Survey crews, farm contractors and rescue teams need to send tools, samples and medicine across ground that they can't drive. They want a battery quadcopter, flown from the view of its nose camera, with a closed payload box. It takes off from a car roof or a forest track and lands on grass or gravel with the box attached. The maker sells about 1,000 a year through specialist dealers, who repair crash damage with hand tools and a soldering iron.

Customers already own the packs: six-cell, 22.2 V, 10 Ah, 176 x 56 x 78 mm, 1.34 kg, with a keyed 150 A plug. The craft belongs to the 10-inch propeller class and takes a standard 19 mm analogue camera.

The maker has turning, milling, sheet work, printing, composites and electronics assembly, and regular suppliers for mouldings, castings, pressings, rubber, springs and motor components.

| Need | Target or limit |
|---|---|
| Rated payload | 2.0 kg |
| Largest parcel | 190 x 90 x 80 mm |
| Load on the box floor | 30 N |
| Take-off mass | at most 5.5 kg |
| Mass with pack and empty box | at most 3.4 kg |
| Hover at rated payload | 10 min |
| Full thrust | at least twice the greatest take-off weight |
| Space with rotors turning | 650 x 650 mm, 300 mm high |
| Camera view, adjustable upward | at least 35 degrees |
| Control and picture, line of sight | 5 km |
| Weather | dry, -10 to 40 °C |
| Carrying | by one end of the box, at 5.5 kg |
| Factory cost without pack | 600 euros |

# The design

**Five and a half kilograms inside 650 mm**

The greatest take-off weight is 5.5 x 9.81 = 54 N, so I need at least 108 N of thrust, or 27 N a rotor. An arm straight ahead would put a motor in the camera's view, so the four arms form an X.

I put the motors on a 438 mm diagonal, with the arms 47.8 degrees off the long axis. The discs are then 44 mm apart lengthwise and 74 mm apart across the nose, where the camera looks out. The swept outline is 544 x 574 mm.

The pack goes on top and the box underneath. With both below, the frame would rise by the pack's 78 mm and its 3 mm pad, and the antenna's tip would go from 260 to about 341 mm, over the limit.

My mass budget is 2,885 g: 1,200 for the craft, 1,335 for the pack and 350 for the box. With 2 kg aboard, each rotor hovers at 12 N. The ideal power for that through a 250 mm disc is 120 W. Allowing half for losses gives 240 W a motor, or 43 A from the pack. Using 8 of its 10 Ah gives 11 minutes.

That hover takes about 8,000 rpm and 0.2 N m. A motor peak of 0.62 N m gives about 36 N, so four give 144 N. I design the structure for 40 N a rotor.

Full thrust comes at about 14,000 rpm. A 900 rpm/V motor needs 15.6 V for that speed and leaves 6.6 V for resistance and a sagging pack; at 700 rpm/V only 2 V would remain. At 1,100 rpm/V, 0.62 N m would take 71 A, while 900 needs 58 A and suits a 60 A drive channel.

I buy wound stators, magnets and bearings, and turn the base, cap, ring and shaft. Magnets sit in a steel ring, pressed on an aluminium cap. A 5 mm hardened shaft runs in two 5 x 11 x 5 bearings in an aluminium base. Thrust pulls the shaft upward through its end screw, washer and O-ring onto the lower bearing; 40 N is modest against a static rating near 280 N. The propellers are moulded in glass-filled nylon, and their bores are reamed to fit a ground seat.

**Arms that carry heat, and shake**

One frame cut from a single plate has fewer joints, but one bent arm scraps it. I use four separate arms, clamped between two 3 mm plates by two M3 screws each. One arm shape, bevelled on both faces, turns over to serve all four corners.

Carbon laminate would save about two fifths of the mass of these pieces. Aluminium costs less as thick plate, which helps to keep the craft under 600 euros, and it conducts the drive electronics' heat away, which laminate does poorly. So the arms are 7 mm 7075-T6 and the two plates 6061-T6, all routed without dedicated tooling. The top plate, under the 1.34 kg pack, and the camera cage are loaded less than the arms, so they are phenolic laminate, at half the density of aluminium.

At an arm's outer root screw, 40 N x 159 mm bends a net section of 14 x 7 mm: 56 MPa, far below yield. Stiffness is the real limit. The motor lifts about 2 mm with the root's give, so 20 N/mm under some 155 g puts the upright mode near 57 Hz. I estimate the sideways mode at 118 Hz. The rotors hover at about 103 Hz empty and 133 Hz loaded, so some part loads will sit on it. Full throttle is near 235 Hz; clearing that sideways would take twice the frequency, and an arm about 1.6 times as wide in the downwash. I keep the arm narrow and balance each rotor to about 0.5 g mm. The flight controller stands on silicone grommets, with filters that follow rotor speed.

The four-channel speed controller loses an estimated 25 W at its greatest held current. It is clamped over a milled heat sink on the upper clamp plate, with soft silicone pads between. One motor throttled alone could tip the craft out of the air, so the speed controller's own throttling by temperature is switched off. It reports its thermistors to the flight controller, which eases all four motors together once any of them reaches 95 °C. That costs climb on hot days.

**A box that is also the landing gear**

Separate legs would add mass and catch in grass. The box lands on four ribs across its floor. Tub and lid are moulded in an impact grade of polypropylene, for landings in frost. At 1,000 a year the moulds make sense, and the ribs, lugs and hinge knuckles come with them. Walls are 2.5 mm, drafted 0.7 degrees. A 30 N load on a 50 mm strip of floor between ribs 48 mm apart gives 30 x 48 / 4 = 360 N mm, or 7 MPa.

Three 20 mm hook-and-loop straps hold the box. They pass over wings on the bottom plate, and their six legs rise at 52 degrees, so together they lift 4.7 times the tension in one. At full throttle the loaded box pulls 77 N, which needs 16 N a strap; drawn to 25 N by hand, they keep it on its foam pads if the load is centred. A 2 kg tool at one end pulls with up to 66 N where one strap holds 39 N, so the box still needs an insert that centres small loads. Two lid pegs pass through windows of the 3 mm bottom plate, end 4.5 mm above it and stop the box sliding.

The lid closes on a sponge cord with two acetal latches. A nylon handle at each end carries the craft. Hung from one finger, 55 N in the middle of the 72 mm bar gives 55 x 72 / 4 = 990 N mm. In a 4.4 mm round like the legs that makes 118 MPa, about what damp glass-filled nylon bears, and the craft could drop on a foot. So the bar is 7 mm thick between its legs, for 29 MPa; legs, eyes and lugs are thinner, since thicker ones would strike the box's rim.

**Wires and assembly**

Three motor leads run along each arm under a cover. Two 8 AWG leads join the speed controller to the craft's half of the battery plug, which sits in a cradle on the antenna holder. The top plate only closes that cradle, so it lifts off with no wire attached. The holder also has sleeves, a clip and a panel leaning 33 degrees. No simple mould opens around all that, so it is sintered from nylon powder. The flight controller's sockets have 3, 4, 5, 6 and 8 pins, so leads can't be swapped. I buy a 3 W video transmitter and a 915 MHz receiver for the range.

Assembly runs upward: bottom plate, arms, clamp plate, motors, heat sink, speed controller, then transmitter and tail. The heavy leads are soldered while the speed controller is still open from above. Flight controller, cage, camera, grille and top plate follow, then box and pack. Propellers go on after the electrical test, and the pack's plug goes in last. With the box off, a dealer changes an arm by peeling off its lead clip and cover and removing four motor screws and two root screws; the leads stay soldered.

**Against the brief**

- Payload 2.0 kg: met on take-off mass; the thrust for it is to be tested.
- Parcel: met. The box is 219 x 113 mm at the floor, 101 mm at its narrowest under the lid, and 98 mm high.
- Floor load 30 N: met standing on the ribs, 7 MPa against a yield near 25. To be tested in flight, when the ribs hang free and 2 kg presses with up to 66 N at full throttle.
- Take-off mass: met, about 5.1 kg at rated load.
- Mass with empty box: met. The drawn pieces, wires and electronics come to about 3.1 kg, over my 2,885 g budget but under 3.4.
- Hover 10 min: to be tested. I expect 11 minutes at the budgeted mass, 10.4 at 5.1 kg and about 10 in 40 °C air, before the transmitter's share or a cold pack's loss. So the frame must get lighter or the propeller more efficient.
- Thrust: 144 N against 54 N, 2.7 times; to be tested. It lasts for bursts of 10 s at most, since the motors then draw up to 4 x 58 = 232 A through a plug rated at 150 A.
- Space: met, 544 x 574 mm and 260 mm high.
- Camera: met, 0 to 40 degrees.
- Range 5 km: to be tested. Much of Europe allows neither 3 W nor 915 MHz without a licence, so the maker must name the countries before I settle the radios.
- Weather: to be tested. I estimate a 53 K rise in the power transistors, so a 40 °C day leaves 2 K before throttling. If the rise proves greater, the heat sink must grow.
- Carrying by one end: to be tested. Hung from one finger, the 7 mm bar sees 29 MPa, a quarter of what it bears; the handle's legs, the lugs, pegs and straps are to be tested.
- Cost: not costed. Aluminium plate and one arm shape serve it; parts, labour and the moulds' share are to be summed.
- Landing on grass or gravel: not shown. The ribs stand 3 mm proud, so a stone can strike the floor; that blow is to be worked out for a set sink speed, then tested.

Some weak spots stay open. Payloads of roughly 0.3 to 1.2 kg hover on or near the arms' sideways mode, so balance matters after every propeller change. Spare propellers must come ready balanced, or the arm must get wider. The lid opens only with the straps off. The motors have only shielded bearings, which suits dry weather.

The motor supply has no fuse, because a blown one drops the craft; but a dead short does that anyway, and a short after a crash could set the pack on fire. That protection is still missing. Before release the plus lead needs a fuse by the plug that carries 232 A for 10 s and opens only on a short. Its rating, the short-circuit current that it must break and an insulated place for it in the crowded bay are to be worked out, and the model below doesn't have it yet.

design.py (build123d, millimetres) builds the pieces and their assembly, and ends with product, the parts list, where each made piece names the folder of its shop programs. Its other words: bodies: what moves as one, the first standing still; joins: how the copies of a body hold; joints: a tree, each at 0 in the pose drawn; after: joints that move first; holds_by: the pair that keeps a setting, or hand, or load; stops: copies that meet at the end of a range; cables: drawn only; order: each copy with the way it comes from, and how far; show: about six seconds of the product at work; limbs: a latch, tab or flap that bends as part of its piece; carries: the load of its use; yearly: how many are made in a year; spec: the ratings, loads, sizes and flows of such a product; drives: what moves each axis; tools: tool points with their payload; balances: it walks, flies, swims or balances. Part 1 of 2:

FILE: design.py
"""10-inch FPV cargo quadcopter. The nose points to -x; the craft stands on the ribs of its case."""

import functools
import math

from build123d import *


# ---- Layout
DIAGONAL = 438
ARM_ANGLE = 47.8  # from the long axis
ARM_REACH = DIAGONAL / 2
# An arm's modes lie near 57 Hz upright and 118 Hz sideways, and the rotors run through both, as on all craft of this size. So each rotor is balanced to 0.5 g mm
# (0.1 mm at the motor and 6 MPa at the root in resonance), and the gyro stands on grommets, behind notch filters that follow the rotors' speeds
PLATE = 3
ARM_THICK = 7
DECK_GAP = 35
ARM_Z = 114  # underside of the arms, top of the bottom plate
BOTTOM_Z = ARM_Z - PLATE
MOTOR_Z = ARM_Z + ARM_THICK
CLAMP_TOP = MOTOR_Z + PLATE
TOP_Z = ARM_Z + DECK_GAP
DECK_Z = TOP_Z + PLATE
# name, angle of the arm, sense of rotation from above, angle of the first blade
ROTORS = [("front left", 180 + ARM_ANGLE, 1, 109), ("rear left", -ARM_ANGLE, -1, 88), ("rear right", ARM_ANGLE, 1, 43), ("front right", 180 - ARM_ANGLE, -1, 27)]

# ---- Frame
SCREW_HOLE = 3.1  # close fit for M3
PRESS_NUT_HOLE = 4.2
EDGE_BREAK = 0.6  # chamfer round the arms, and on the bottom plate's upper edge, where the straps bend
ARM_NECK, ARM_ROOT = 11.5, 17.5  # widths
ROOT_FRONT, ROOT_BACK = 23.5, 43  # the roots run inward between these x and butt on the centre line
ROOT_SCREW_R = 60  # outer root screw, along the arm
MOTOR_PCD = 19  # motor face: four M3 on a 19 mm circle
SHAFT_HOLE = 8.4
NOSE_POST, MID_POST, TAIL_POST = (-106.5, 15), (33, 17), (118, 15)
POST_D, POST_THREAD, POST_DRILL = 5, 8.5, 10.5
DECK_HALF = 18  # half width of both decks
WING_HALF, WING_SEAT, WING_HORN = 52, 22.4, (3, 2.5)  # wings of the bottom plate carry the cargo straps out to the lid's shoulders, each between two horns
WAIST_HALF = 31  # half width of the plates between the arms
STACK = 30.5  # board stack: M3 on a 30.5 mm square
STACK_ACCESS = 6.5  # holes that let the stack screws through the bottom plate
CAGE_THICK = 2
CAGE_TAB, CAGE_PLAY, CAGE_RELIEF = (-99, -91), 0.05, 2.2  # square-ended slots
CAGE_NIP = 0.04  # each shoulder stands proud of the standoffs, so that the deck screws clamp the cage
CAGE_BACK = -87.5
FLOOR_WINDOW, FLOOR_WINDOWS = (12, 14, 3), (-56, 76, -80, 103)  # in the bottom plate; the lid's pegs stand in the first two
GRILLE_FRONT, GRILLE_HALF, GRILLE_WALL = -83, 15.4, 1.6
GRILLE_SLOTS, GRILLE_PITCH, GRILLE_SLOT = 5, 5, (2, 22)
GRILLE_STEPS, GRILLE_STEP = 3, 0.3  # upright steps on its sides for grooves, which would not draw
GRILLE_SHUT_OFF = 3.2  # degrees; its upper and lower edges lean, where the mould's halves shut on each other
GRILLE_POST, GRILLE_POST_D, GRILLE_PEG, GRILLE_LIFT = (-64, GRILLE_HALF), 3, 1.8, 3  # it bridges the front cargo strap

# ---- Camera, 19 mm micro size
CAMERA = 19
CAMERA_AT = (-113, 130)  # pivot, x and z
CAMERA_TILT, CAMERA_RANGE = 5, 40
CAMERA_CLAMP_R, CAMERA_WASHER = 5.2, 0.3  # clamp screw in a curved slot
LENS_D, LENS_FRONT = 14.5, 21

# ---- Motor, 3214 900 KV; heights from the top of the arm
FOOT_H, LOBE_R, FOOT_WAIST_R = 6.5, 3.1, 8.3
GUARD_D, GUARD_T, GUARD_RIM, SPOKES, SPOKE_W = 35, 1.4, 1.5, 12, 1.6  # spoked plate under the coils
GUARD_TOP, GUARD_HUB_R, GUARD_LOBE_R = FOOT_H + GUARD_T, 10, 12.9
TUBE_D, TUBE_SHOULDER_D, TUBE_BORE, TUBE_FLAT = 14, 15.4, 9.6, 0.5  # the flat clocks the stator
BEARING_D, BEARING_W, BEARING_Z = 11, 5, (3.5, 19)  # 685 ZZ
TUBE_TOP = BEARING_Z[1] + BEARING_W
STATOR_D, STATOR_H, STATOR_Z, STATOR_TEETH = 32, 14, 11, 12
TOOTH_W, YOKE_R, TIP_R, COIL_END = 3.2, 9, 14.9, 2.2  # six turns a tooth, joined in delta
POLES, AIR_GAP, MAGNET_ARC = 14, 0.2, 21
BELL_D, RING_Z, RING_H = 39, 9.5, 18
RING_WALL = 1.8  # it carries half a pole's flux below the steel's knee
RING_BORE = BELL_D - 2 * RING_WALL
CAP_Z = STATOR_Z + STATOR_H  # the magnets butt on the cap's spigot
FINGER_W, FINGER_H = 1.3, 3  # fingers on the spigot space the magnets
CAP_POCKET, CAP_BOSS_D, CAP_POCKET_D, CAP_WINDOWS = 3.4, 10, 33.2, 6
BELL_TOP, SEAT_Z, SEAT_D = 29.5, 33, 14
PRESS, SHAFT_PRESS, BEARING_PRESS = 0.08, 0.025, 0.015  # interference of the cap in the ring, the shaft in the cap, the bearings in the base
BEARING_SEAT = BEARING_D - BEARING_PRESS
SHAFT_D, COLLAR_D, SHAFT_END, SHAFT_TOP = 5, 6.8, 2.7, 48
SHAFT_THREAD, SHAFT_TAP, SHAFT_DRILL = 9, 6.5, 8.5  # M5 x 0.8 for the propeller nut, M3 in the lower end
SHAFT_CENTRE = 0.8  # centre hole, for turning and grinding
HUB_PLAY = 0.02  # the propeller's seat is ground so much under its bore
LEAD_IN = 0.3
RING_LEAD, RING_LEAD_ANGLE = 0.5, 20  # the cone that guides the cap's spigot into the ring

# ---- Propeller, 250 x 127, three blades
HUB_D, HUB_H, BLADES, TRAILING_EDGE, CAMBER = 14, 8, 3, 0.4, 0.035
HUB_BORE, HUB_CORE = SHAFT_D, 4.6  # the bore as reamed, H7 for the 5 mm propeller shaft, and as moulded
AEROFOIL = [(0, 0), (0.06, 0.64), (0.25, 0.99), (0.56, 0.8), (1, 0)]  # share of the chord and of the thickness, from the round nose back
# radius, width ahead, width behind, height of the chord at the blade's axis, pitch angle, thickness
BLADE = [(4, 5.2, 5.2, 3.6, 8, 4.4), (11, 5.8, 6.2, 3.4, 20, 4.2), (20, 7.5, 9, 2.9, 27, 3.4), (32, 10, 12.5, 2.1, 27, 2.6), (48, 11, 13.5, 2.6, 23, 2.2),
         (66, 10.5, 13, 3.5, 17, 1.9), (85, 8.5, 12, 4.2, 13.4, 1.7), (103, 6, 10.5, 4.7, 11, 1.5), (116, 3.2, 9.3, 5, 10, 1.3), (124.8, -1, 7, 5.2, 9.2, 1.1)]

# ---- Boards and radios
BOARD, BOARD_R, SOLDER = 1.6, 3, 0.1
ESC_SIZE, ESC_HOLE, FC_SIZE, FC_HOLE = (59, 62), 3.2, (37, 37), 4
FC_COIL = (14.5, -2.5)  # a coil hangs under each end of the flight controller; the speed controller is bare there
SINK_SIZE, SINK_R, BOSS_D, BOSS_H = (38, 62, 4), 2, 6.5, 2  # nuts clamp the speed controller on the four bosses, which set the gap that the pads fill
GAP_PAD = (35, 6.4, 1.5)  # squeezed to 1 under each row of MOSFETs, with 25 N
BOARD_PAD = (38, 41.4, 2.5)  # squeezed to 2 under the board's copper, with 80 N
DRIVER_AT, DRIVER_X, DRIVER_WINDOW = (8.5, 8.5), -1, (5, 22)  # the four gate drivers and their capacitors stand in two windows of the board pad
WASHER_D, WASHER_T, NUT_H = 7, 0.5, 2.4  # M3
GROMMET_D, GROMMET_SHORT, GROMMET_LONG, GROMMET_NIP = 6, 1.8, 3, 0.3  # the long end points down
GROMMET_H = GROMMET_SHORT + BOARD + GROMMET_LONG
SINK_TOP = CLAMP_TOP + SINK_SIZE[2]
ESC_Z = SINK_TOP + BOSS_H
STACK_Z = ESC_Z + BOARD + WASHER_T + NUT_H  # the grommets stand on the speed controller's nuts
STACK_TOP = STACK_Z + GROMMET_H
FC_Z = STACK_Z + GROMMET_LONG
PHASE_PITCH, PHASE_Y, FET_Y = 5.8, 29.3, 24.3  # motor pads and MOSFETs along both sides of the speed controller
SUPPLY_PAD, SUPPLY_HOLE = (25.3, 6.5), 4.5
VTX_SIZE, VTX_X, VTX_HOLES, VTX_SPACER = (53, 27, 14), 76, 20, 5
PLUG_X, PLUG_BODY, PLUG_NOSE, PLUG_PITCH, PLUG_PIN = 103, (15.5, 28), (13, 25.5), 13, 8  # 150 A plug with 8 mm poles
PLUG_HOOD, PLUG_STAND, PLUG_DEPTH, PLUG_GRIP, PLUG_ENTRY = 13, 5, 12, 11, 4.5  # heights: under the deck, over it, of the tongue, of the battery's half, of the leads
PLUG_Z = TOP_Z - PLUG_HOOD
CRADLE_WALL, CRADLE_H = 2.4, 10
RECEIVER_X = 130
HOLDER_FLOOR, HOLDER_CHEEK = 3, (7.5, 10)
SMA_AT, SMA_PANEL, SMA_D = (166, 140), 2.5, 6.35  # SMA bulkhead socket, 1/4-36
ANTENNA_LEAN, ANTENNA_L = 33, 140
DIPOLE_AT, DIPOLE_HALF, DIPOLE_BOSS, DIPOLE_BODY = (147.5, 125.5), 70, 6, 8
JAW_T, JAW_SLIT, JAW_ROOT, JAW_DROP, JAW_MOUTH, JAW_LEAD = 1.3, 1, 5.5, 3.6, 5.3, 20  # the dipole's clip: about 12 N in and 16 N out

# ---- Battery, 6S 10 Ah
BATTERY, BATTERY_X, BATTERY_R = (176, 56, 78), -1, 4
BATTERY_PAD = 3
BATTERY_Z = DECK_Z + BATTERY_PAD
BATTERY_COVER, COVER_BLEND = 24, 1.5
CELLS, CELL, BALANCE_AT = 6, (152, 8.8, 73), (-8, 15)
BATTERY_LEADS = [(-19.5, 61), (-13.5, 60), (-20, 49)]  # y and height of the minus, plus and balance leads
STRAP_W, STRAP_T = 20, 1.8
BATTERY_STRAPS = (-51, 3, 52)

# ---- Case; x from its own middle
CASE_X = 12
CASE_L, CASE_W, CASE_R, WALL, DRAFT = 226, 120, 6.5, 2.5, 0.7
FLOOR_Z, JOINT_Z, LID_TOP = 3, 81, 106
FLOOR_R, SHOULDER_R = 4.5, 4
RIM_L, RIM_W, RIM_T, RIM_LEAST, RIM_BLEND = 244, 132, 3.5, 3, 1
RIBS, RIB_T, RIB_HALF, RIB_STEP_Z, RIB_DRAFT = (-66, -18, 18, 66), 2.8, 62, 60, 0.55
GASKET_D, GROOVE_W, GROOVE_H, GROOVE_OUT = 2.4, 2.6, 1.5, 0.2  # sponge cord, squeezed 31 to 38 %
# The straps' six legs rise at 52 degrees and lift 4.75 times their tension: 16 N a strap carries the loaded case at full throttle (77 N).
# They are drawn to 25 N by hand; the case then sinks 0.3 at full throttle, and stays on its pads
CARGO_STRAPS = (-88.5, 0, 88.5)
CASE_PAD, CASE_PAD_Y = (24, 24, 6), 39  # one under each wing; the straps squeeze them to 5
PEG_L, PEG_W, PEG_TOP, PEG_WALL = (11.6, 10), 13.6, ARM_Z + 4.5, 2  # 7.5 deep in the plate: the front peg places the case, the rear one only stops it turning
PIP_D, PIP_H, PIP_AT = 2.5, 0.5, (17.5, 41)  # at the corners of the floor's panels
LABEL_HALF, LABEL_Z, LABEL_TEETH, LABEL_TOOTH = 30, 65.5, 15, 1.6
PIN_D, PIN_SWELL = 2, 2.08
HANDLE_AT, HANDLE_HALF, HANDLE_DROP, HANDLE_BAR, HANDLE_GRIP, HANDLE_LUG = (118, 74.4), 36, 18, 4.5, 7, 2.6
LATCH_X, LATCH_W, LATCH_AT, LATCH_T = 71.8, 7, (63.2, 66), 1.8
TAB_W, TAB_T, TAB_TOP, HOOK_W, HOOK_T = 11, 2.2, 31, 6, 2.2
RIDGE, RIDGE_H = (-2, 0.5, 2.7), 0.8  # outward from the latch's pin: the face that catches, the top and the foot of the 20 degree lead-in
BARB_X, BARB, CATCH_ANGLE = -2.6, 0.6, 60
CAM_RISE, CAM_ANGLE, WELL_Y = 2.3, 20, 53  # the hook's nose is a cam about the pin, and ends in a well of the lid
LATCH_LUG = (75.6, 78.3)
HINGE_X, HINGE_Y, KNUCKLE_R, KNUCKLE_W = 66, 69, 2.7, 4
PLAY = 0.3

# ---- Wires
PHASE_WIRE, POWER_WIRE, BALANCE_WIRE, SIGNAL_WIRE = 2.8, 5, 4, 0.9  # 16 AWG silicone, 8 AWG thin-wall FEP, seven cores in a sleeve, 28 AWG silicone
SIGNAL_PITCH = 1
CLIP_R = 93  # wire clip, along the arm
COVER_R, COVER_L, COVER_W, COVER_WALL = 146, 76, 11.2, 0.6  # wire cover, along the arm

UP = (Align.CENTER, Align.CENTER, Align.MIN)
DOWN = (Align.CENTER, Align.CENTER, Align.MAX)


def polar(radius, angle):
    return radius * math.cos(math.radians(angle)), radius * math.sin(math.radians(angle))


def turned(x, y, angle):
    c, s = polar(1, angle)
    return x * c - y * s, x * s + y * c


def pair(x, y):
    return [(x, -y), (x, y)]


def four(x, y):
    return pair(-x, y) + pair(x, y)


def lean(height):
    """What the case's draft takes off over that height."""
    return height * math.tan(math.radians(DRAFT))


def outline(corners):
    """A face inside corners (x, y, radius); a corner without a radius stays sharp."""
    marks = []
    for k, corner in enumerate(corners):
        here = Vector(corner[:2])
        back, on = ((Vector(corners[j % len(corners)][:2]) - here).normalized() for j in (k - 1, k + 1))
        radius, half = corner[2] if len(corner) > 2 else 0, math.radians(back.get_angle(on)) / 2
        reach = radius / math.tan(half)
        marks.append((here + back * reach, here + (back + on).normalized() * (radius / math.sin(half) - radius), here + on * reach))
    edges = []
    for (start, middle, end), following in zip(marks, marks[1:] + marks[:1]):
        if (end - start).length > 1e-6:
            edges.append(Edge.make_three_point_arc(start, middle, end))
        edges.append(Edge.make_line(end, following[0]))
    face = Face(Wire(edges))
    return face if face.normal_at().Z > 0 else -face


def both_sides(half):
    """Corners on the +y side, and their mirror image."""
    return half + [(c[0], -c[1], *c[2:]) for c in reversed(half) if c[1]]


def both_ends(half):
    """Corners on the +x side, and their mirror image."""
    return half + [(-c[0], *c[1:]) for c in reversed(half) if c[0]]


def taut(rounds, more=0):
    """The face inside a band drawn tight round circles (x, y, radius), listed anticlockwise."""
    def normal(a, b):
        return math.degrees(math.atan2(b[1] - a[1], b[0] - a[0]) - math.acos((a[2] - b[2]) / math.dist(a[:2], b[:2])))

    def on(c, angle):
        return Vector(c[:2]) + Vector(polar(c[2] + more, angle))

    edges = []
    for before, here, after in zip(rounds[-1:] + rounds[:-1], rounds, rounds[1:] + rounds[:1]):
        come, go = normal(before, here), normal(here, after)
        edges.append(Edge.make_three_point_arc(on(here, come), on(here, come + (go - come) % 360 / 2), on(here, go)))
        edges.append(Edge.make_line(on(here, go), on(after, go)))
    return Face(Wire(edges))


# ---- Frame
MOTOR_SCREWS = [polar(MOTOR_PCD / 2, 45 + 90 * k) for k in range(4)]
ROOT_SCREW = polar(ROOT_SCREW_R, ARM_ANGLE)
ROOT_SCREWS, MID_POSTS, STACK_SCREWS = four(*ROOT_SCREW), four(*MID_POST), four(STACK / 2, STACK / 2)
END_POSTS = pair(*NOSE_POST) + pair(*TAIL_POST)
VTX_SCREWS = [(VTX_X + x, y) for x, y in four(VTX_HOLES / 2, VTX_HOLES / 2)]
NOSE = [(-101.5, 5, 3), (-112, 9, 3), (-112, 19.5, 4), (-99, 23, 6), (-90, DECK_HALF, 6)]
EAR = [(ROOT_FRONT, WAIST_HALF, 6), (38.5, 54, 4), (50.5, 45, 4), (46, 31, 8)]  # over each arm root


def arm_point(x, y, *radius):
    """A point of the frame as the arm sees it: from the motor's axis, x outward."""
    u, v = turned(x, y, -ARM_ANGLE)
    return (u - ARM_REACH, v, *radius)


def make_arm():
    pad = [(7.5, 12, 4), (0, 9.2, 4), (-10.3, 12.2, 3.5), (-13, ARM_NECK / 2, 2)]
    c, s = polar(1, ARM_ANGLE)
    front = ((ROOT_FRONT + s * ARM_ROOT / 2) / c - ARM_REACH, ARM_ROOT / 2, 8)
    back = ((ROOT_BACK - s * ARM_ROOT / 2) / c - ARM_REACH, -ARM_ROOT / 2, 12)
    root = [front, arm_point(ROOT_FRONT, 0.1, 1.5), arm_point(ROOT_BACK, 0.1, 1.5), back]
    with BuildPart() as arm:
        with BuildSketch():
            add(outline([(30, 0, 2.5), *pad, *root, *[(x, -y, r) for x, y, r in reversed(pad)]]))
            add(outline(both_sides([(25, 0, 1.6), (14, 5, 1.6), (8.5, 0, 1.6)])), mode=Mode.SUBTRACT)  # diamond window
        extrude(amount=ARM_THICK)
        chamfer([edge for face in arm.faces().filter_by(Plane.XY) for edge in face.outer_wire().edges()], EDGE_BREAK)
        Hole(SHAFT_HOLE / 2)
        with Locations(*MOTOR_SCREWS, arm_point(*ROOT_SCREW), arm_point(*MID_POST)):
            Hole(SCREW_HOLE / 2)
    return arm.part


def cage_slots():
    """T-bone slots; the camera's screws draw the cage sides against their inner faces."""
    length, width = CAGE_TAB[1] - CAGE_TAB[0] + CAGE_PLAY, CAGE_THICK + 2 * CAGE_PLAY
    with BuildSketch() as slots:
        with Locations(*pair(sum(CAGE_TAB) / 2, (CAMERA + width) / 2)):
            Rectangle(length, width)
            with GridLocations(length - CAGE_RELIEF, 0, 2, 1):
                SlotCenterToCenter(width, CAGE_RELIEF, rotation=90)
    return slots.sketch


def wing(x, front, back):
    """Corners of the wing for the strap at x of the case; front and back are y and radius of its two roots."""
    seat, side, tip = WING_SEAT / 2, WING_SEAT / 2 + WING_HORN[0], WING_HALF + WING_HORN[1]
    horn = [(seat, WING_HALF, 1.1), (seat, tip, 1.3), (side, tip, 1.3)]
    return [(CASE_X + x + u, y, r) for u, y, r in [(-side, *front), *both_ends(horn[::-1])[::-1], (side, *back)]]


def make_bottom_plate():
    ear = EAR + [(52, DECK_HALF, 8)]
    front, middle, rear = (wing(x, *roots) for x, roots in zip(CARGO_STRAPS, (((23, 3), (DECK_HALF, 4)), ((WAIST_HALF, 4), (35, 2)), ((DECK_HALF, 4), (20.5, 3)))))
    with BuildPart() as plate:
        with BuildSketch():
            add(outline(both_sides(NOSE[:-1] + front + [(-x, y, r) for x, y, r in reversed(ear)] + middle + ear[1:] + rear + [(TAIL_POST[0] + 5.5, 20.5, 5)])))
            add(cage_slots(), mode=Mode.SUBTRACT)
            with Locations(*[(x, 0) for x in FLOOR_WINDOWS]):
                RectangleRounded(*FLOOR_WINDOW, mode=Mode.SUBTRACT)
        extrude(amount=PLATE)
        chamfer(plate.faces().sort_by(Axis.Z)[-1].outer_wire().edges(), EDGE_BREAK)
        with Locations(*ROOT_SCREWS, *MID_POSTS, *END_POSTS, *VTX_SCREWS):
            Hole(SCREW_HOLE / 2)
        with Locations(*STACK_SCREWS):
            Hole(STACK_ACCESS / 2)
        with Locations(*pair(*GRILLE_POST)):
            Hole(GRILLE_PEG / 2 + 0.1)
    return plate.part


def make_clamp_plate():
    with BuildPart() as plate:
        with BuildSketch():
            add(outline(both_sides([(-x, y, r) for x, y, r in reversed(EAR[:3] + [(45, 29, 8)])] + EAR[:3] + [(45, 29, 8)])))
        extrude(amount=PLATE)
        with Locations(*MID_POSTS, *STACK_SCREWS):
            Hole(SCREW_HOLE / 2)
        with Locations(*ROOT_SCREWS):
            Hole(PRESS_NUT_HOLE / 2)
    return plate.part


DECK_WINDOWS = [(-72, 16), (0, 20)]  # x and length, clear of the middle standoffs


def make_top_plate():
    def bulge(x):
        return [(x - 7.5, DECK_HALF, 2), (x - 3, 22, 3), (x + 3, 22, 3), (x + 7.5, DECK_HALF, 2)]

    tail = [(88, DECK_HALF, 6), (93, 20.5, 6), (TAIL_POST[0] + 5.5, 20.5, 5), (TAIL_POST[0] + 5.5, 9, 3), (TAIL_POST[0] - 3, 5, 3)]
    with BuildPart() as plate:
        with BuildSketch():
            add(outline(both_sides(NOSE + bulge(-MID_POST[0]) + bulge(MID_POST[0]) + tail)))
            add(cage_slots(), mode=Mode.SUBTRACT)
            for x, length in DECK_WINDOWS:
                with Locations((x, 0)):
                    RectangleRounded(length, 14, 3, mode=Mode.SUBTRACT)
            with Locations((PLUG_X, 0)):
                RectangleRounded(PLUG_NOSE[0] + 0.4, PLUG_NOSE[1] + 0.4, 1.5, mode=Mode.SUBTRACT)
        extrude(amount=PLATE)
        with Locations(*MID_POSTS, *END_POSTS):
            Hole(SCREW_HOLE / 2)
        with Locations(*pair(*GRILLE_POST)):
            Hole(GRILLE_PEG / 2 + 0.1)
    return plate.part


def make_cage_side():
    """Drawn flat: y is the craft's height."""
    def tab(z, way):
        relief, tip = z - 1.4 * way, z + (PLATE - 0.3) * way
        a, b = CAGE_TAB
        return [(a - 2.4, z), (a - 2.4, relief, 1.1), (a, relief, 1.1), (a, tip, 0.5), (b, tip, 0.5), (b, relief, 1.1), (b + 2.4, relief, 1.1), (b + 2.4, z)]

    low, high = ARM_Z - CAGE_NIP, TOP_Z + CAGE_NIP
    edge = [(-132.5, 133, 2.5), (-119, BOTTOM_Z, 3), (-113.4, BOTTOM_Z, 0.5), (-113.4, low, 1.1), *tab(low, -1), (CAGE_BACK, low),
            (CAGE_BACK, high), *reversed(tab(high, 1)), (-111, high, 4)]
    windows = [[(-126, 126.6, 1.1), (-117, 113, 1.1), (-109, 126.6, 1.1)], [(-111.5, 117.5, 1.1), (-97.5, 117.5, 1.1), (-97.5, 126.6, 1.1), (-106, 126.6, 1.1)],
               [(-123.5, 137, 1.1), (-108, 135.2, 1.1), (-110.5, 146, 1.1)], [(-104.5, 131, 1.1), (-91, 131, 1.1), (-91, 144.5, 1.1), (-106.5, 144.5, 1.1)],
               [(-94.5, 118.5, 1.1), (-91, 118.5, 1.1), (-91, 127.5, 1.1), (-94.5, 127.5, 1.1)]]
    with BuildPart() as side:
        with BuildSketch():
            add(outline(edge))
            for window in windows:
                add(outline(window), mode=Mode.SUBTRACT)
            SlotArc(Edge.make_circle(CAMERA_CLAMP_R, Plane(origin=CAMERA_AT), 180 - CAMERA_RANGE, 180), 2.2, mode=Mode.SUBTRACT)
        extrude(amount=CAGE_THICK)
        with Locations(CAMERA_AT):
            Hole(2.1 / 2)
    return side.part


def grille_section(half, drop=0):
    return outline(both_ends([(half, GRILLE_LIFT + drop), (half, DECK_GAP - PLAY - drop)]))


def grille_prism(half, height):
    """Drafted on its sides; its upper and lower faces lean more."""
    drop = height * math.tan(math.radians(GRILLE_SHUT_OFF))
    with BuildPart() as prism:
        loft([grille_section(half), grille_section(half - lean(height), drop).moved(Location((0, 0, height)))], ruled=True)
    return prism.part


def grille_block(inset):
    """The grille's outside, or with an inset the room between its walls."""
    with BuildPart() as block:
        add(grille_prism(GRILLE_HALF - inset, GRILLE_POST[0] - GRILLE_FRONT - inset))
        fillet(block.edges().group_by(Axis.Z)[-1].filter_by(Axis.Y), GRILLE_WALL + 0.6 - inset)
    return block.part


def make_grille():
    """Face up: z points to the craft's nose from the two posts, y is the height over the bottom plate."""
    with BuildPart() as grille:
        add(grille_block(0))
        for k in range(GRILLE_STEPS):
            add(grille_prism(GRILLE_HALF + (GRILLE_STEPS - k) * GRILLE_STEP, (k + 1) * GRILLE_PITCH))
        add(grille_block(GRILLE_WALL), mode=Mode.SUBTRACT)
        with BuildSketch(Plane.XY.offset(GRILLE_POST[0] - GRILLE_FRONT)):
            with Locations((0, DECK_GAP - 3 - GRILLE_SLOT[1] / 2)), GridLocations(GRILLE_PITCH, 0, GRILLE_SLOTS, 1):
                SlotOverall(GRILLE_SLOT[1], GRILLE_SLOT[0], rotation=90)
            with Locations((0, GRILLE_LIFT)):  # notch for the camera's wires
                RectangleRounded(7, 7, 1.5)
        extrude(amount=-GRILLE_WALL, mode=Mode.SUBTRACT)
        with Locations(*[(way * GRILLE_POST[1], DECK_GAP / 2) for way in (-1, 1)]):  # pegged into both decks
            Cylinder(GRILLE_POST_D / 2, DECK_GAP, rotation=(90, 0, -90))
            Cylinder(GRILLE_PEG / 2, DECK_GAP + 2 * PLATE - 1, rotation=(90, 0, -90))
        ends = grille.edges().group_by(Axis.Y)
        chamfer(ends[0] + ends[-1], LEAD_IN)
    return grille.part


def standoff(length):
    with BuildPart() as post:
        Cylinder(POST_D / 2, length, align=UP)
        chamfer(post.edges().filter_by(GeomType.CIRCLE), 0.2)
        for end in (Plane.XY.offset(length), Plane(origin=(0, 0, 0), z_dir=(0, 0, -1))):
            with Locations(end):
                Cylinder(3 / 2, POST_THREAD, align=DOWN, mode=Mode.SUBTRACT)  # M3
                Cylinder(2.5 / 2, POST_DRILL, align=DOWN, mode=Mode.SUBTRACT)
    return post.part


def make_long_standoff():
    return standoff(DECK_GAP)


def make_short_standoff():
    return standoff(TOP_Z - CLAMP_TOP)


def sma_plane(origin=(0, 0, 0)):
    """The outer face of the video antenna's panel, as seen from origin."""
    return Plane(origin=Vector(SMA_AT[0], 0, SMA_AT[1]) - Vector(origin), x_dir=(0, 1, 0), z_dir=(math.sin(math.radians(ANTENNA_LEAN)), 0, math.cos(math.radians(ANTENNA_LEAN))))


HOLDER_AT = (TAIL_POST[0], 0, ARM_Z)


def make_antenna_holder():
    inner, outer = HOLDER_CHEEK
    panel = sma_plane(HOLDER_AT)
    front, back = (panel.from_local_coords((0, v, 0)) for v in (8, -8))
    dipole, seat = (DIPOLE_AT[0] - HOLDER_AT[0], DIPOLE_AT[1] - ARM_Z), DIPOLE_BOSS / 2
    barb = math.sqrt(seat ** 2 - (JAW_MOUTH / 2) ** 2)
    lip = JAW_MOUTH / 2 + (JAW_DROP - barb) * math.tan(math.radians(JAW_LEAD))
    plug, pocket = Vector(PLUG_X, 0, PLUG_Z) - Vector(HOLDER_AT), [size + 0.4 for size in PLUG_BODY]
    with BuildPart() as holder:
        with BuildSketch(Plane.XZ.offset(-outer)):  # two cheeks
            add(outline([(0, 0), (21, 0), (dipole[0] - 7, dipole[1] - JAW_DROP), (dipole[0] + 8, dipole[1] - JAW_DROP, 2), (back.X, back.Z - 2), (back.X, back.Z), (front.X, front.Z), (20, 20, 10), (0, 20)]))
            add(outline([(8, 6, 2), (16, 6, 2), (19, 15, 2), (8, 15, 2)]), mode=Mode.SUBTRACT)
            with Locations(dipole):  # clip for the receiver's antenna: two jaws, each slit free on both sides
                Circle(seat, mode=Mode.SUBTRACT)
                add(outline(both_ends([(lip, -JAW_DROP), (JAW_MOUTH / 2, -barb)])), mode=Mode.SUBTRACT)
                for x, start in ((seat - JAW_SLIT / 2, 0), (seat + JAW_T + JAW_SLIT / 2, -JAW_DROP - 1)):
                    with Locations((-x, start), (x, start)):
                        add(outline(both_ends([(JAW_SLIT / 2, 0), (JAW_SLIT / 2, JAW_ROOT - start, 0.4)])), mode=Mode.SUBTRACT)
        extrude(amount=2 * outer)
        Box(200, 2 * inner, 200, mode=Mode.SUBTRACT)
        with BuildSketch(panel):
            Rectangle(2 * outer, 16)
            Circle(SMA_D / 2 + 0.15, mode=Mode.SUBTRACT)
        extrude(amount=-SMA_PANEL)
        Box(21, 2 * outer, HOLDER_FLOOR, align=(Align.MIN, Align.CENTER, Align.MIN))  # floor for the receiver
        with Locations(*pair(2, (inner + TAIL_POST[1]) / 2)):
            Box(4, TAIL_POST[1] - inner, 20, align=UP)
        with BuildSketch(Plane.XY.offset(plug.Z - CRADLE_WALL)):  # cradle for the panel plug; the top plate shuts it in
            half, reach = pocket[1] / 2 + CRADLE_WALL, pocket[0] / 2 + CRADLE_WALL
            add(outline(both_sides([(plug.X - reach, half, 3), (0, half), (0, half - 5), (plug.X + reach, half - 5, 2)])))
        extrude(amount=CRADLE_WALL + CRADLE_H)
        with BuildSketch(Plane.XY.offset(plug.Z)):
            with Locations((plug.X, 0)):
                RectangleRounded(*pocket, 1.5)
        extrude(amount=CRADLE_H, mode=Mode.SUBTRACT)
        with Locations(plug + Vector(-pocket[0] / 2, 0, 1.5)):  # the leads leave over a low lip
            Box(pocket[0], PLUG_PITCH + POWER_WIRE + 3, CRADLE_H, align=UP, mode=Mode.SUBTRACT)
        with Locations(*pair(0, TAIL_POST[1])):  # sleeves over the rear standoffs
            Cylinder(POST_D / 2 + 1.9, DECK_GAP, align=UP)
            Hole(POST_D / 2 + 0.15)
    return holder.part


def make_battery_pad():
    with BuildPart() as pad:
        with BuildSketch():
            RectangleRounded(BATTERY[0] - 2, 26, 4)
            for x, length in DECK_WINDOWS:
                with Locations((x, 0)):
                    RectangleRounded(length - 1, 14, 3, mode=Mode.SUBTRACT)
        extrude(amount=BATTERY_PAD)
    return pad.part


def make_case_pad():
    with BuildPart() as pad:
        with BuildSketch():
            RectangleRounded(*CASE_PAD[:2], 4)
        extrude(amount=CASE_PAD[2])
    return pad.part


# ---- Motor
def motor_foot():
    with BuildSketch() as foot:
        Circle(FOOT_WAIST_R)
        for angle in (45, 135):
            SlotCenterToCenter(MOTOR_PCD, 2 * LOBE_R, rotation=angle)
        fillet([v for v in foot.vertices() if abs(math.hypot(v.X, v.Y) - FOOT_WAIST_R) < 0.01 and min(abs(v.X), abs(v.Y)) > 0.1], 2.2)
    return foot.sketch


def guard_window(hub, pitches=1):
    """A window between two spokes, so many pitches apart, about the x axis."""
    half = 180 * pitches / SPOKES
    with BuildSketch() as window:
        Circle(GUARD_D / 2 - GUARD_RIM)
        Circle(hub, mode=Mode.SUBTRACT)
        with Locations((SPOKE_W / 2 / math.sin(math.radians(half)), 0)):
            Polygon((0, 0), polar(GUARD_D, -half), polar(GUARD_D, half), align=None, mode=Mode.INTERSECT)
        fillet(window.vertices(), 1.1)
    return window.sketch


# hub radius, pitches and angles of the windows: long ones, short ones over the lobes, and a double one for the leads, toward the frame
GUARD_WINDOWS = [(GUARD_HUB_R, 1, (15, 75, 105, 255, 285, 345)), (GUARD_LOBE_R, 1, (45, 135, 225, 315)), (GUARD_HUB_R, 2, (180,))]


def make_motor_base():
    seat, tube, c = BEARING_SEAT / 2, TUBE_D / 2, LEAD_IN
    with BuildPart() as base:
        extrude(motor_foot(), FOOT_H)
        with BuildSketch(Plane.XY.offset(FOOT_H)):
            Circle(GUARD_D / 2)
            for hub, pitches, angles in GUARD_WINDOWS:
                for angle in angles:
                    add(guard_window(hub, pitches), rotation=angle, mode=Mode.SUBTRACT)
        extrude(amount=GUARD_T)
        with BuildSketch(Plane.XZ):
            Polygon((0, GUARD_TOP), (TUBE_SHOULDER_D / 2, GUARD_TOP), (TUBE_SHOULDER_D / 2, STATOR_Z), (tube, STATOR_Z), (tube, TUBE_TOP - c), (tube - c, TUBE_TOP), (0, TUBE_TOP), align=None)
        revolve(axis=Axis.Z)
        with Locations((TUBE_FLAT - tube, 0, STATOR_Z)):
            Box(TUBE_D, TUBE_D, STATOR_H, align=(Align.MAX, Align.CENTER, Align.MIN), mode=Mode.SUBTRACT)
        with BuildSketch(Plane.XZ):  # two bearing seats and the shoulder between them
            Polygon((0, 0), (seat + c, 0), (seat, c), (seat, BEARING_Z[0] + BEARING_W), (TUBE_BORE / 2, BEARING_Z[0] + BEARING_W), (TUBE_BORE / 2, BEARING_Z[1]),
                    (seat, BEARING_Z[1]), (seat, TUBE_TOP - c), (seat + c, TUBE_TOP), (0, TUBE_TOP), align=None)
        revolve(axis=Axis.Z, mode=Mode.SUBTRACT)
        with Locations(*MOTOR_SCREWS):
            Hole(3 / 2)  # M3
    return base.part


CAP_TOP = [(BELL_D / 2, BELL_TOP), (BELL_D / 2 - 1, BELL_TOP + 0.8), (SEAT_D / 2 + 1, SEAT_Z - 1), (SEAT_D / 2, SEAT_Z)]


def cap_windows():
    with BuildSketch() as windows:
        with PolarLocations(0, CAP_WINDOWS):
            add(outline([(8, -2.6, 1.7), (15.3, -6.8, 1.7), (16.6, 0, 12), (15.3, 6.8, 1.7), (8, 2.6, 1.7)]))
    return windows.sketch


def make_bell_cap():
    spigot, bore, c, tips = (RING_BORE + PRESS) / 2, SHAFT_D / 2, LEAD_IN, CAP_Z - FINGER_H
    with BuildPart() as cap:
        with BuildSketch(Plane.XZ):
            Polygon((bore, CAP_Z + c), (bore + c, CAP_Z), (CAP_BOSS_D / 2, CAP_Z), (CAP_BOSS_D / 2, CAP_Z + CAP_POCKET), (CAP_POCKET_D / 2, CAP_Z + CAP_POCKET),  # room for the coils
                    (CAP_POCKET_D / 2, tips), (spigot - c, tips), (spigot, tips + c), (spigot, RING_Z + RING_H), (BELL_D / 2, RING_Z + RING_H), *CAP_TOP, (bore, SEAT_Z), align=None)
        revolve(axis=Axis.Z)
        with BuildSketch(Plane.XY.offset(tips)):  # a seat for each magnet, between two fingers
            Circle(BELL_D / 2)
            with PolarLocations(spigot, POLES, 180 / POLES):
                Rectangle(4, FINGER_W, mode=Mode.SUBTRACT)
        extrude(amount=FINGER_H, mode=Mode.SUBTRACT)
        extrude(cap_windows(), SEAT_Z, mode=Mode.SUBTRACT)
    return cap.part


def make_rotor_ring():
    with BuildPart() as ring:
        with BuildSketch(Plane.XY.offset(RING_Z)):
            Circle(BELL_D / 2)
            Circle(RING_BORE / 2, mode=Mode.SUBTRACT)
        extrude(amount=RING_H)
        chamfer(ring.edges().group_by(Axis.Z)[0], LEAD_IN)
        with Locations((0, 0, RING_Z + RING_H)):
            Cone(RING_BORE / 2, RING_BORE / 2 + RING_LEAD * math.tan(math.radians(RING_LEAD_ANGLE)), RING_LEAD, align=DOWN, mode=Mode.SUBTRACT)
    return ring.part


def make_motor_shaft():
    r, seat, hub, c = SHAFT_D / 2, (SHAFT_D + SHAFT_PRESS) / 2, (HUB_BORE - HUB_PLAY) / 2, LEAD_IN
    with BuildPart() as shaft:
        with BuildSketch(Plane.XZ):
            Polygon((0, SHAFT_END), (r - c, SHAFT_END), (r, SHAFT_END + c), (r, TUBE_TOP), (COLLAR_D / 2, TUBE_TOP), (COLLAR_D / 2, CAP_Z), (seat, CAP_Z), (seat, SEAT_Z - 0.5),
                    (hub, SEAT_Z), (hub, SHAFT_TOP - 0.5), (hub - 0.5, SHAFT_TOP), (SHAFT_CENTRE, SHAFT_TOP), (0, SHAFT_TOP - SHAFT_CENTRE), align=None)
        revolve(axis=Axis.Z)
        with Locations((0, 0, SHAFT_END)):
            Cylinder(3 / 2, SHAFT_TAP, align=UP, mode=Mode.SUBTRACT)  # M3
            Cylinder(2.5 / 2, SHAFT_DRILL, align=UP, mode=Mode.SUBTRACT)
    return shaft.part


def make_stator_core():
    with BuildPart() as core:
        with BuildSketch(Plane.XY.offset(STATOR_Z)):
            Circle(STATOR_D / 2)
            Circle(TIP_R, mode=Mode.SUBTRACT)
            with PolarLocations(TIP_R, STATOR_TEETH, 180 / STATOR_TEETH):
                Rectangle(4, 1.6, mode=Mode.SUBTRACT)  # slot openings
            with PolarLocations((YOKE_R + TIP_R) / 2, STATOR_TEETH):
                Rectangle(TIP_R - YOKE_R + 1, TOOTH_W)
            Circle(YOKE_R)
            Circle(TUBE_D / 2 + 0.02, mode=Mode.SUBTRACT)
            with Locations((TUBE_FLAT - TUBE_D / 2 - 0.02, 0)):  # flat, on the side of the leads
                Rectangle(1, TUBE_D / 2, align=(Align.MAX, Align.CENTER))
        extrude(amount=STATOR_H)
    return core.part


def make_stator_winding():
    middle = STATOR_Z + STATOR_H / 2
    with BuildPart() as coil:
        for radius, width in ((YOKE_R + 0.1, 4.6), (TIP_R - 0.5, 7)):
            with BuildSketch(Plane.YZ.offset(radius)):
                with Locations((0, middle)):
                    RectangleRounded(width, STATOR_H + 2 * COIL_END, 2)
        loft()
        with Locations((TIP_R, 0, middle)):
            Box(STATOR_D, TOOTH_W, STATOR_H, mode=Mode.SUBTRACT)
    with BuildPart() as winding:
        with PolarLocations(0, STATOR_TEETH):
            add(coil.part)
        with BuildSketch(Plane.XY.offset(STATOR_Z - COIL_END - 0.2)):  # links from coil to coil
            Circle(YOKE_R + 1.8)
            Circle(YOKE_R + 0.6, mode=Mode.SUBTRACT)
        extrude(amount=1.2)
    return winding.part


def make_magnet():
    """Of either polarity."""
    with BuildPart() as magnet:
        with BuildSketch(Plane.XZ):
            with Locations((STATOR_D / 2 + AIR_GAP, STATOR_Z)):
                Rectangle((RING_BORE - STATOR_D) / 2 - AIR_GAP - 0.03, STATOR_H, align=Align.MIN)
        revolve(axis=Axis.Z, revolution_arc=MAGNET_ARC)
    return magnet.part


# ---- Propeller
def chord_height(row, y):
    """Height of the blade's mean line, y ahead of its axis."""
    _, ahead, behind, height, pitch, _ = row
    s = (ahead - y) / (ahead + behind)
    return height + y * math.tan(math.radians(pitch)) + 4 * CAMBER * (ahead + behind) * s * (1 - s)


def blade_section(row, hand):
    """One curve from the trailing edge, over the back, round the nose and along the face."""
    radius, ahead, behind, _, _, thick = row
    points, steps = [], []
    for side, stations in ((-1, AEROFOIL[:0:-1]), (1, AEROFOIL)):
        for s, full in stations:
            y = ahead - s * (ahead + behind)
            points.append(Vector(radius, hand * y, chord_height(row, y) - side * (full * thick + s * (1 - full) * TRAILING_EDGE) / 2))
            steps.append(1 + side * math.sqrt(s))
    return Face(Wire([Edge.make_spline(points, parameters=steps), Edge.make_line(points[-1], points[0])]))


@functools.cache
def propeller_moulding(hand):
    with BuildPart() as blade:
        loft([blade_section(row, hand) for row in BLADE])
    with BuildPart() as prop:
        with Locations((0, 0, HUB_H / 2)):  # drafted both ways from the middle
            Cone(HUB_D / 2, HUB_D / 2 - 0.07, HUB_H / 2, align=UP, rotation=(0, 0, 60))
            Cone(HUB_D / 2 - 0.07, HUB_D / 2, HUB_H / 2, align=DOWN, rotation=(0, 0, 60))
        with PolarLocations(0, BLADES):
            add(blade.part)
        Hole(HUB_CORE / 2)
    return prop.part


def propeller(hand):
    with BuildPart() as prop:
        add(propeller_moulding(hand))
        Hole(HUB_BORE / 2)
    return prop.part


def make_propeller_ccw():
    return propeller(1)


def make_propeller_cw():
    return propeller(-1)


# ---- Case
def rim_outline(inset=0):
    """The rim is cut back at the handles and between the ribs."""
    x, y, end, side = RIM_L / 2 - inset, RIM_W / 2 - inset, CASE_L / 2 + RIM_LEAST - inset, CASE_W / 2 + RIM_LEAST - inset
    near, far, notch = RIBS[2] + 8 - inset, RIBS[3] - 8 + inset, HANDLE_HALF - 5.5 + inset
    quarter = [(near, y, 3), (near + 5, side, 3), (far - 5, side, 3), (far, y, 3), (x, y, 4), (x, notch, 1.2), (end, notch - 1.5, 1.2)]
    return outline(both_sides([(-a, b, r) for a, b, r in reversed(quarter)] + quarter))


def case_rim(way):
    """The tub's (-1) or the lid's (1), rounded away from the joint."""
    with BuildPart() as rim:
        loft([rim_outline().moved(Location((0, 0, JOINT_Z))), rim_outline(lean(RIM_T)).moved(Location((0, 0, JOINT_Z + way * RIM_T)))], ruled=True)
        fillet(rim.edges().group_by(Axis.Z)[0 if way < 0 else -1], RIM_BLEND)
    return rim.part


def case_shell(height, radius, inset=0):
    """A drafted box from the joint, down (negative height) or up, with its far edges rounded."""
    with BuildPart() as shell:
        with BuildSketch(Plane.XY.offset(JOINT_Z)):
            RectangleRounded(CASE_L - 2 * inset, CASE_W - 2 * inset, CASE_R - inset)
        less = inset + lean(abs(height) - inset)
        with BuildSketch(Plane.XY.offset(JOINT_Z + height - math.copysign(inset, height))):
            RectangleRounded(CASE_L - 2 * less, CASE_W - 2 * less, CASE_R - less)
        loft(ruled=True)
        fillet(shell.edges().group_by(Axis.Z)[0 if height < 0 else -1], radius - inset)
    return shell.part


def fin(profile, root, root_z, tip_z):
    """A thin wall with this outline in y and z, root thick at root_z and drafted toward tip_z."""
    tip = root - 2 * abs(tip_z - root_z) * math.tan(math.radians(RIB_DRAFT))
    with BuildPart() as wall:
        with BuildSketch(Plane.YZ):
            add(outline(profile))
        extrude(amount=root, both=True)
        with BuildSketch(Plane.XZ):
            Polygon((-root / 2, root_z), (root / 2, root_z), (tip / 2, tip_z), (-tip / 2, tip_z), align=None)
        extrude(amount=RIM_W, both=True, mode=Mode.INTERSECT)
    return wall.part


def case_rib(half_profile, thick):
    """A rib across the case, thick at its far edge."""
    far = max((c[1] for c in half_profile), key=lambda z: abs(z - JOINT_Z))
    with BuildPart() as rib:
        add(fin(both_ends(half_profile), thick + 2 * abs(far - JOINT_Z) * math.tan(math.radians(RIB_DRAFT)), JOINT_Z, far))
        fillet([e for e in rib.edges() if abs(e.center().X) > 1 and abs(e.center().Z - JOINT_Z) > 0.01 and e.bounding_box().size.X < 1], 0.9)
    return rib.part


def case_panel(plane, width, stand, far, teeth=0):
    """A shallow raised panel on two opposite walls, from the joint to the height far; teeth serrate its lower edge."""
    taper = lean(abs(far - JOINT_Z))
    half = width / 2 - taper
    edge = [(half * (1 - k / teeth), far + LABEL_TOOTH * (1 - k % 2)) for k in range(teeth + 1)] if teeth else [(half, far, 2.5)]
    with BuildPart() as panel:
        with BuildSketch(plane):
            add(outline(both_ends([(width / 2, JOINT_Z), *edge])))
        extrude(amount=stand, both=True)
        with BuildSketch(Plane.YZ if plane == Plane.XZ else Plane.XZ):
            add(outline(both_ends([(stand, JOINT_Z), (stand - taper, far)])))
        extrude(amount=width, both=True, mode=Mode.INTERSECT)
    return panel.part


def knuckle(way):
    """One knuckle of the lid's hinge, on the tub (-1) or the lid (1)."""
    with BuildPart() as eye:
        with BuildSketch(Plane.YZ):
            with Locations((HINGE_Y, JOINT_Z)):
                Circle(KNUCKLE_R)
                Rectangle(HINGE_Y - RIM_W / 2 + 1, KNUCKLE_R, align=(Align.MAX, Align.MIN if way > 0 else Align.MAX))
        extrude(amount=KNUCKLE_W / 2, both=True)
    return eye.part


PANELS = [(RIBS[0] + RIBS[1]) / 2, (RIBS[2] + RIBS[3]) / 2]
PANEL_W = RIBS[3] - RIBS[2] - 10

@functools.cache
def tub_moulding():
    under, rim = JOINT_Z - RIM_T, RIM_W / 2 - 0.2
    lug_y = (HANDLE_BAR + HANDLE_LUG) / 2 + PLAY
    with BuildPart() as tub:
        add(case_shell(FLOOR_Z - JOINT_Z, FLOOR_R))
        add(case_rim(-1))
        with Locations(*[(x, 0) for x in RIBS]):
            add(case_rib([(RIB_HALF - 0.8, 0, 4), (RIB_HALF, RIB_STEP_Z - 4, 3), (rim - 0.3, RIB_STEP_Z + 1, 3), (rim, JOINT_Z)], RIB_T))
        with Locations(*[(x, 0) for x in PANELS]):
            add(case_panel(Plane.XZ, PANEL_W, CASE_W / 2 + 0.4, 14))
        add(case_panel(Plane.YZ, 2 * LABEL_HALF, CASE_L / 2 + 0.7, LABEL_Z, LABEL_TEETH))  # label plates behind the handles
        with Locations(*[(panel + x, y, FLOOR_Z) for panel in PANELS for x, y in four(*PIP_AT)]):
            Cone(PIP_D / 2 - 0.3, PIP_D / 2, PIP_H, align=DOWN)
        for way in (-1, 1):
            for leg, side in four(HANDLE_HALF, lug_y):  # a lug on each side of each handle eye
                with BuildSketch(Plane.XZ.offset(leg + side)):
                    add(outline([(way * (CASE_L / 2 - 1), under + 1), (way * (CASE_L / 2 - 1), HANDLE_AT[1] - 4), (way * (HANDLE_AT[0] + 3), HANDLE_AT[1] - 2.8, 2.5), (way * (HANDLE_AT[0] + 3.2), under + 1)]))
                extrude(amount=HANDLE_LUG / 2, both=True)
            with Locations((way * sum(LATCH_LUG) / 2, 0)):  # latch lug
                add(fin([(-CASE_W / 2 + 1, under + 1), (-CASE_W / 2 + 1, RIB_STEP_Z - 1), (-rim + 0.3, RIB_STEP_Z + 3, 2), (-rim, under + 1)], LATCH_LUG[1] - LATCH_LUG[0], under + 1, RIB_STEP_Z - 1))
            with Locations(*[(way * HINGE_X + k * (KNUCKLE_W + PLAY), 0) for k in (-1, 1)]):
                add(knuckle(-1))
        add(case_shell(FLOOR_Z - JOINT_Z, FLOOR_R, WALL), mode=Mode.SUBTRACT)
        with BuildSketch(Plane.XY.offset(JOINT_Z)):  # gasket groove
            for more, mode in ((GROOVE_OUT + GROOVE_W / 2, Mode.ADD), (GROOVE_OUT - GROOVE_W / 2, Mode.SUBTRACT)):
                RectangleRounded(CASE_L + 2 * more, CASE_W + 2 * more, CASE_R + more, mode=mode)
        extrude(amount=-GROOVE_H, mode=Mode.SUBTRACT)
    return tub.part


HINGE_PIN, LATCH_PIN, HANDLE_PIN = 12, 14, 10  # lengths
HANDLE_OUT = HANDLE_HALF + HANDLE_BAR / 2 + PLAY + HANDLE_LUG
# mouth, direction, diameter and depth of the holes that are drilled after moulding
HINGE_HOLES = [((way * (HINGE_X + 1.5 * KNUCKLE_W + PLAY), HINGE_Y, JOINT_Z), (-way, 0, 0), PIN_D, 3 * KNUCKLE_W + 2) for way in (-1, 1)]
TUB_HOLES = (HINGE_HOLES + [((way * LATCH_LUG[1], -LATCH_AT[0], LATCH_AT[1]), (-way, 0, 0), PIN_D, LATCH_PIN + 2) for way in (-1, 1)]
             + [((x, y, HANDLE_AT[1]), (0, -y / HANDLE_OUT, 0), PIN_D, HANDLE_PIN + 2) for x, y in four(HANDLE_AT[0], HANDLE_OUT)])
LID_HOLES = [((way * (HINGE_X + KNUCKLE_W / 2), HINGE_Y, JOINT_Z), (-way, 0, 0), PIN_D + 0.2, KNUCKLE_W + 1.5) for way in (-1, 1)]
HANDLE_HOLES = [((way * (HANDLE_HALF + HANDLE_BAR / 2), 0, 0), (-way, 0, 0), PIN_D + 0.2, HANDLE_BAR + 1.5) for way in (-1, 1)]


def drilled(moulding, holes):
    with BuildPart() as piece:
        add(moulding)
        for mouth, way, d, depth in holes:
            with Locations(Plane(origin=Vector(mouth) - Vector(way) * 0.5, z_dir=way)):
                Cylinder(d / 2, depth + 0.5, align=UP, mode=Mode.SUBTRACT)
    return piece.part


def make_case_tub():
    return drilled(tub_moulding(), TUB_HOLES)


@functools.cache
def lid_moulding():
    over, rim, inside = JOINT_Z + RIM_T, RIM_W / 2 - 0.2, CASE_W / 2 - WALL
    with BuildPart() as lid:
        add(case_shell(LID_TOP - JOINT_Z, SHOULDER_R))
        add(case_rim(1))
        with Locations(*[(x, 0) for x in RIBS]):
            add(case_rib([(rim, JOINT_Z), (rim - 0.5, LID_TOP - 6, 4), (RIB_HALF - 2, LID_TOP - 0.3, 4)], RIB_T + 0.8))
        with Locations(*[(x, 0) for x in PANELS]):
            add(case_panel(Plane.XZ, PANEL_W, CASE_W / 2 + 0.8, LID_TOP - 6))
        with Locations(*[(way * HINGE_X, 0) for way in (-1, 1)]):
            add(knuckle(1))
        catch, crest, foot = (-LATCH_AT[0] - out for out in RIDGE)
        for way in (-1, 1):  # ridges that the latches snap over
            with BuildSketch(Plane.YZ.offset(way * LATCH_X)):
                add(outline([(catch, over - RIM_BLEND), (catch, over + RIDGE_H), (crest, over + RIDGE_H), (foot, over), (foot, over - RIM_BLEND)]))
            extrude(amount=LATCH_W / 2, both=True)
        add(case_shell(LID_TOP - JOINT_Z, SHOULDER_R, WALL), mode=Mode.SUBTRACT)
        for way in (-1, 1):  # a well for each latch's nose, with its wall
            with Locations((way * LATCH_X, 0)):
                add(fin([(-inside - 1, over - WALL), (WALL - WELL_Y, over - WALL), (WALL + 0.6 - WELL_Y, LID_TOP - 2), (-inside - 1, LID_TOP - 2)], HOOK_W + 2 * PLAY + 2 * WALL, LID_TOP - 2, over - WALL))
                add(fin([(-CASE_W / 2 - 1, over), (-WELL_Y, over), (0.3 - WELL_Y, LID_TOP + 1), (-CASE_W / 2 - 1, LID_TOP + 1)], HOOK_W + 2 * PLAY + 0.4, LID_TOP + 1, over), mode=Mode.SUBTRACT)
        for x, length in zip(FLOOR_WINDOWS, PEG_L):  # hollow pegs that key the case to the bottom plate
            for start, end, less, mode in ((LID_TOP, PEG_TOP, 0, Mode.ADD), (LID_TOP - WALL, PEG_TOP - PEG_WALL, PEG_WALL, Mode.SUBTRACT)):
                with BuildSketch(Plane.XY.offset(start)):
                    with Locations((x - CASE_X, 0)):
                        RectangleRounded(length - 2 * less, PEG_W - 2 * less, FLOOR_WINDOW[2] - less)
                extrude(amount=end - start, taper=DRAFT, mode=mode)
        chamfer(lid.edges().group_by(Axis.Z)[-1], 0.6)
        for x, way in four(CASE_L / 2 - 16, 1):  # ribs that guide the lid into the tub
            guide = [(inside + 0.5, JOINT_Z), (inside - PLAY, JOINT_Z), (inside - PLAY - 0.1, JOINT_Z - 1.5), (inside - 1.3, JOINT_Z - 2.8), (inside - 3, JOINT_Z - 2.8),
                     (inside - 6, LID_TOP - 1.5), (inside, LID_TOP - 1.5)]
            with Locations((x, 0)):
                add(fin([(way * y, z) for y, z in guide], 1.8, LID_TOP - 1.5, JOINT_Z - 2.8))
    return lid.part


def make_case_lid():
    return drilled(lid_moulding(), LID_HOLES)


@functools.cache
def handle_moulding():
    """Lying flat; the pivot is the x axis."""
    with BuildPart() as grip:  # thicker between the legs, since one finger may carry the craft
        Cylinder(HANDLE_GRIP / 2, 2 * HANDLE_HALF - 10, rotation=(0, 90, 0))
        chamfer(grip.edges().filter_by(GeomType.CIRCLE), 1.5)
    with BuildPart() as handle:
        with BuildLine() as loop:
            FilletPolyline((-HANDLE_HALF, 0), (-HANDLE_HALF, -HANDLE_DROP), (HANDLE_HALF, -HANDLE_DROP), (HANDLE_HALF, 0), radius=4)
        with BuildSketch(Plane(origin=(-HANDLE_HALF, 0, 0), x_dir=(0, 0, 1), z_dir=(0, -1, 0))):
            Circle(HANDLE_BAR / 2 - 0.05)
        sweep(path=loop.wire())
        with Locations((0, -HANDLE_DROP, 0)):
            add(grip.part)
        with Locations((-HANDLE_HALF, 0), (HANDLE_HALF, 0)):
            Cylinder(KNUCKLE_R, HANDLE_BAR, rotation=(0, 90, 0))
    return handle.part


def make_handle():
    return drilled(handle_moulding(), HANDLE_HOLES)


def make_latch():
    """Lying on its side about its pin: x points away from the case, y up.

    The nose and the ridge's lead-in together draw a lid down that stands 2.5 ajar. The gasket lifts the ridge against the hook outside the pin's line,
    so a pull on the lid draws the latch shut; the barb only keeps it there. About 8 N on the thumb pad shut it, and 11 N on the tab open it."""
    back, crest = RIM_W / 2 - LATCH_AT[0] + PLAY, JOINT_Z + RIM_T + RIDGE_H - LATCH_AT[1]
    face, clear = back + LATCH_T, crest + 0.15
    top, barb = clear + HOOK_T, Vector(BARB_X, crest - BARB)
    sweep_angle = math.degrees(math.log(1 + CAM_RISE / barb.length) / math.tan(math.radians(CAM_ANGLE)))
    tip = polar(barb.length + CAM_RISE, math.degrees(math.atan2(barb.Y, barb.X)) + sweep_angle)
    stem = [(-2.6, -2.6, 2.5), (2.6, -2.6, 2.5), (face + 0.6, 5, 6), (face, 12, 6), (face, top), (back - 1.5, top), (back - 1.5, clear), (back, clear, 0.8), (back, 6, 4), (-2.6, 2, 2.3)]
    hook = [(back, clear), (back, top), (BARB_X - 1, top, 6), (tip[0], tip[1] + 1.5, 0.5), (*tip, 0.5), (barb.X, barb.Y, 0.3), (barb.X + (clear - barb.Y) / math.tan(math.radians(CATCH_ANGLE)), clear)]
    tab = [(back, crest - 2.5), (face + 0.9, crest - 2.5, 1), (face + 0.9, top + 0.5, 3), (back + TAB_T, top + 3, 3), (back + TAB_T + 1.4, TAB_TOP - 0.3, 0.8), (back + 1.4, TAB_TOP, 0.8), (back, top + 3, 5)]
    with BuildPart() as latch:
        for profile, width in ((stem, LATCH_W), (hook, HOOK_W), (tab, TAB_W)):
            with BuildSketch():
                add(outline(profile))
            extrude(amount=width / 2, taper=0.6)
        mirror(about=Plane.XY)
        Hole(PIN_D / 2 + 0.1)
    return latch.part


# ---- Boards, bare
def board(size, bore):
    with BuildPart() as pcb:
        with BuildSketch():
            RectangleRounded(*size, BOARD_R)
        extrude(amount=BOARD)
        with Locations(*STACK_SCREWS):
            Hole(bore / 2)
    return pcb.part


def make_speed_controller():
    with BuildPart() as pcb:
        add(board(ESC_SIZE, ESC_HOLE))
        with Locations(*pair(*SUPPLY_PAD)):  # plated holes for the 8 AWG leads
            Hole(SUPPLY_HOLE / 2)
    return pcb.part


def make_flight_controller():
    return board(FC_SIZE, FC_HOLE)


def make_heat_sink():
    """It lies on the clamp plate in heat paste, and spreads the speed controller's heat into the plates and the arms."""
    with BuildPart() as sink:
        with BuildSketch():
            RectangleRounded(*SINK_SIZE[:2], SINK_R)
        extrude(amount=SINK_SIZE[2])
        with Locations(*STACK_SCREWS):
            Cylinder(BOSS_D / 2, SINK_SIZE[2] + BOSS_H, align=UP)
            Hole(3 / 2)  # M3
    return sink.part


def make_board_pad():
    x, y, notch = BOARD_PAD[0] / 2, BOARD_PAD[1] / 2, (STACK - BOSS_D) / 2 - PLAY
    with BuildPart() as pad:
        with BuildSketch():
            add(outline(both_sides(both_ends([(x, notch, 1), (notch, notch, BOSS_D / 2), (notch, y, 1)]))))
            with Locations((DRIVER_X, 0)), GridLocations(2 * DRIVER_AT[0], 0, 2, 1):
                RectangleRounded(*DRIVER_WINDOW, 1.5, mode=Mode.SUBTRACT)
        extrude(amount=BOARD_PAD[2])
    return pad.part


def make_gap_pad():
    with BuildPart() as pad:
        with BuildSketch():
            RectangleRounded(*GAP_PAD[:2], 1)
        extrude(amount=GAP_PAD[2])
    return pad.part


# ---- Bought units
def make_camera():
    """About its pivot, looking along -x."""
    with BuildPart() as camera:
        with BuildSketch(Plane.YZ.offset(-7)):
            RectangleRounded(CAMERA, CAMERA, 2)
        extrude(amount=14)
        with BuildSketch(Plane.XY):  # M12 lens
            Polygon((-7, 0), (-7, 6), (-11, 6), (-12, LENS_D / 2), (-LENS_FRONT + 1.5, LENS_D / 2), (-LENS_FRONT + 1.5, 0), align=None)
        revolve(axis=Axis.X)
        with Locations((7, 0, -4)):  # three-pin socket
            Box(6, 6, 3, mode=Mode.SUBTRACT)
        with Locations(*[(x, y, 0) for x in (0, -CAMERA_CLAMP_R) for y in (-CAMERA / 2, CAMERA / 2)]):
            Cylinder(2 / 2, 10, rotation=(90, 0, 0), mode=Mode.SUBTRACT)  # M2 inserts
    return camera.part


def make_camera_lens():
    with BuildPart() as lens:
        with BuildSketch(Plane.XY):
            with BuildLine():
                Polyline((-LENS_FRONT, 0), (-LENS_FRONT + 1.5, 0), (-LENS_FRONT + 1.5, LENS_D / 2), (-LENS_FRONT + 0.4, LENS_D / 2), (-LENS_FRONT, LENS_D / 2 - 0.4), (-LENS_FRONT, 5.8), (-LENS_FRONT + 1, 5))
                TangentArc((-LENS_FRONT, 0), (-LENS_FRONT + 1, 5), tangent=(0, 1))
            make_face()
        revolve(axis=Axis.X)
    return lens.part


def make_transmitter():
    length, width, height = VTX_SIZE
    with BuildPart() as vtx:
        with BuildSketch():
            RectangleRounded(length, width, 2)
        extrude(amount=height)
        with Locations((0, 0, height)), GridLocations(0, 3.4, 1, 7):  # cooling fins
            Box(length, 2, 5, align=DOWN, mode=Mode.SUBTRACT)
        with Locations(*four(VTX_HOLES / 2, VTX_HOLES / 2)):
            Cylinder(3 / 2, 5.5, align=UP, mode=Mode.SUBTRACT)  # M3
        with Locations((-16, -width / 2, 6)):  # signal socket
            Box(8, 6, 3, mode=Mode.SUBTRACT)
        with Locations((length / 2, 0, 6)):  # MMCX socket
            Cylinder(1.3, 6, rotation=(0, 90, 0), mode=Mode.SUBTRACT)
    return vtx.part


def make_receiver():
    with BuildPart() as receiver:
        Box(12, 12, 2, align=UP)
        with Locations((3.5, 0, 2)):  # antenna socket
            Cylinder(1, 1, align=UP)
    return receiver.part
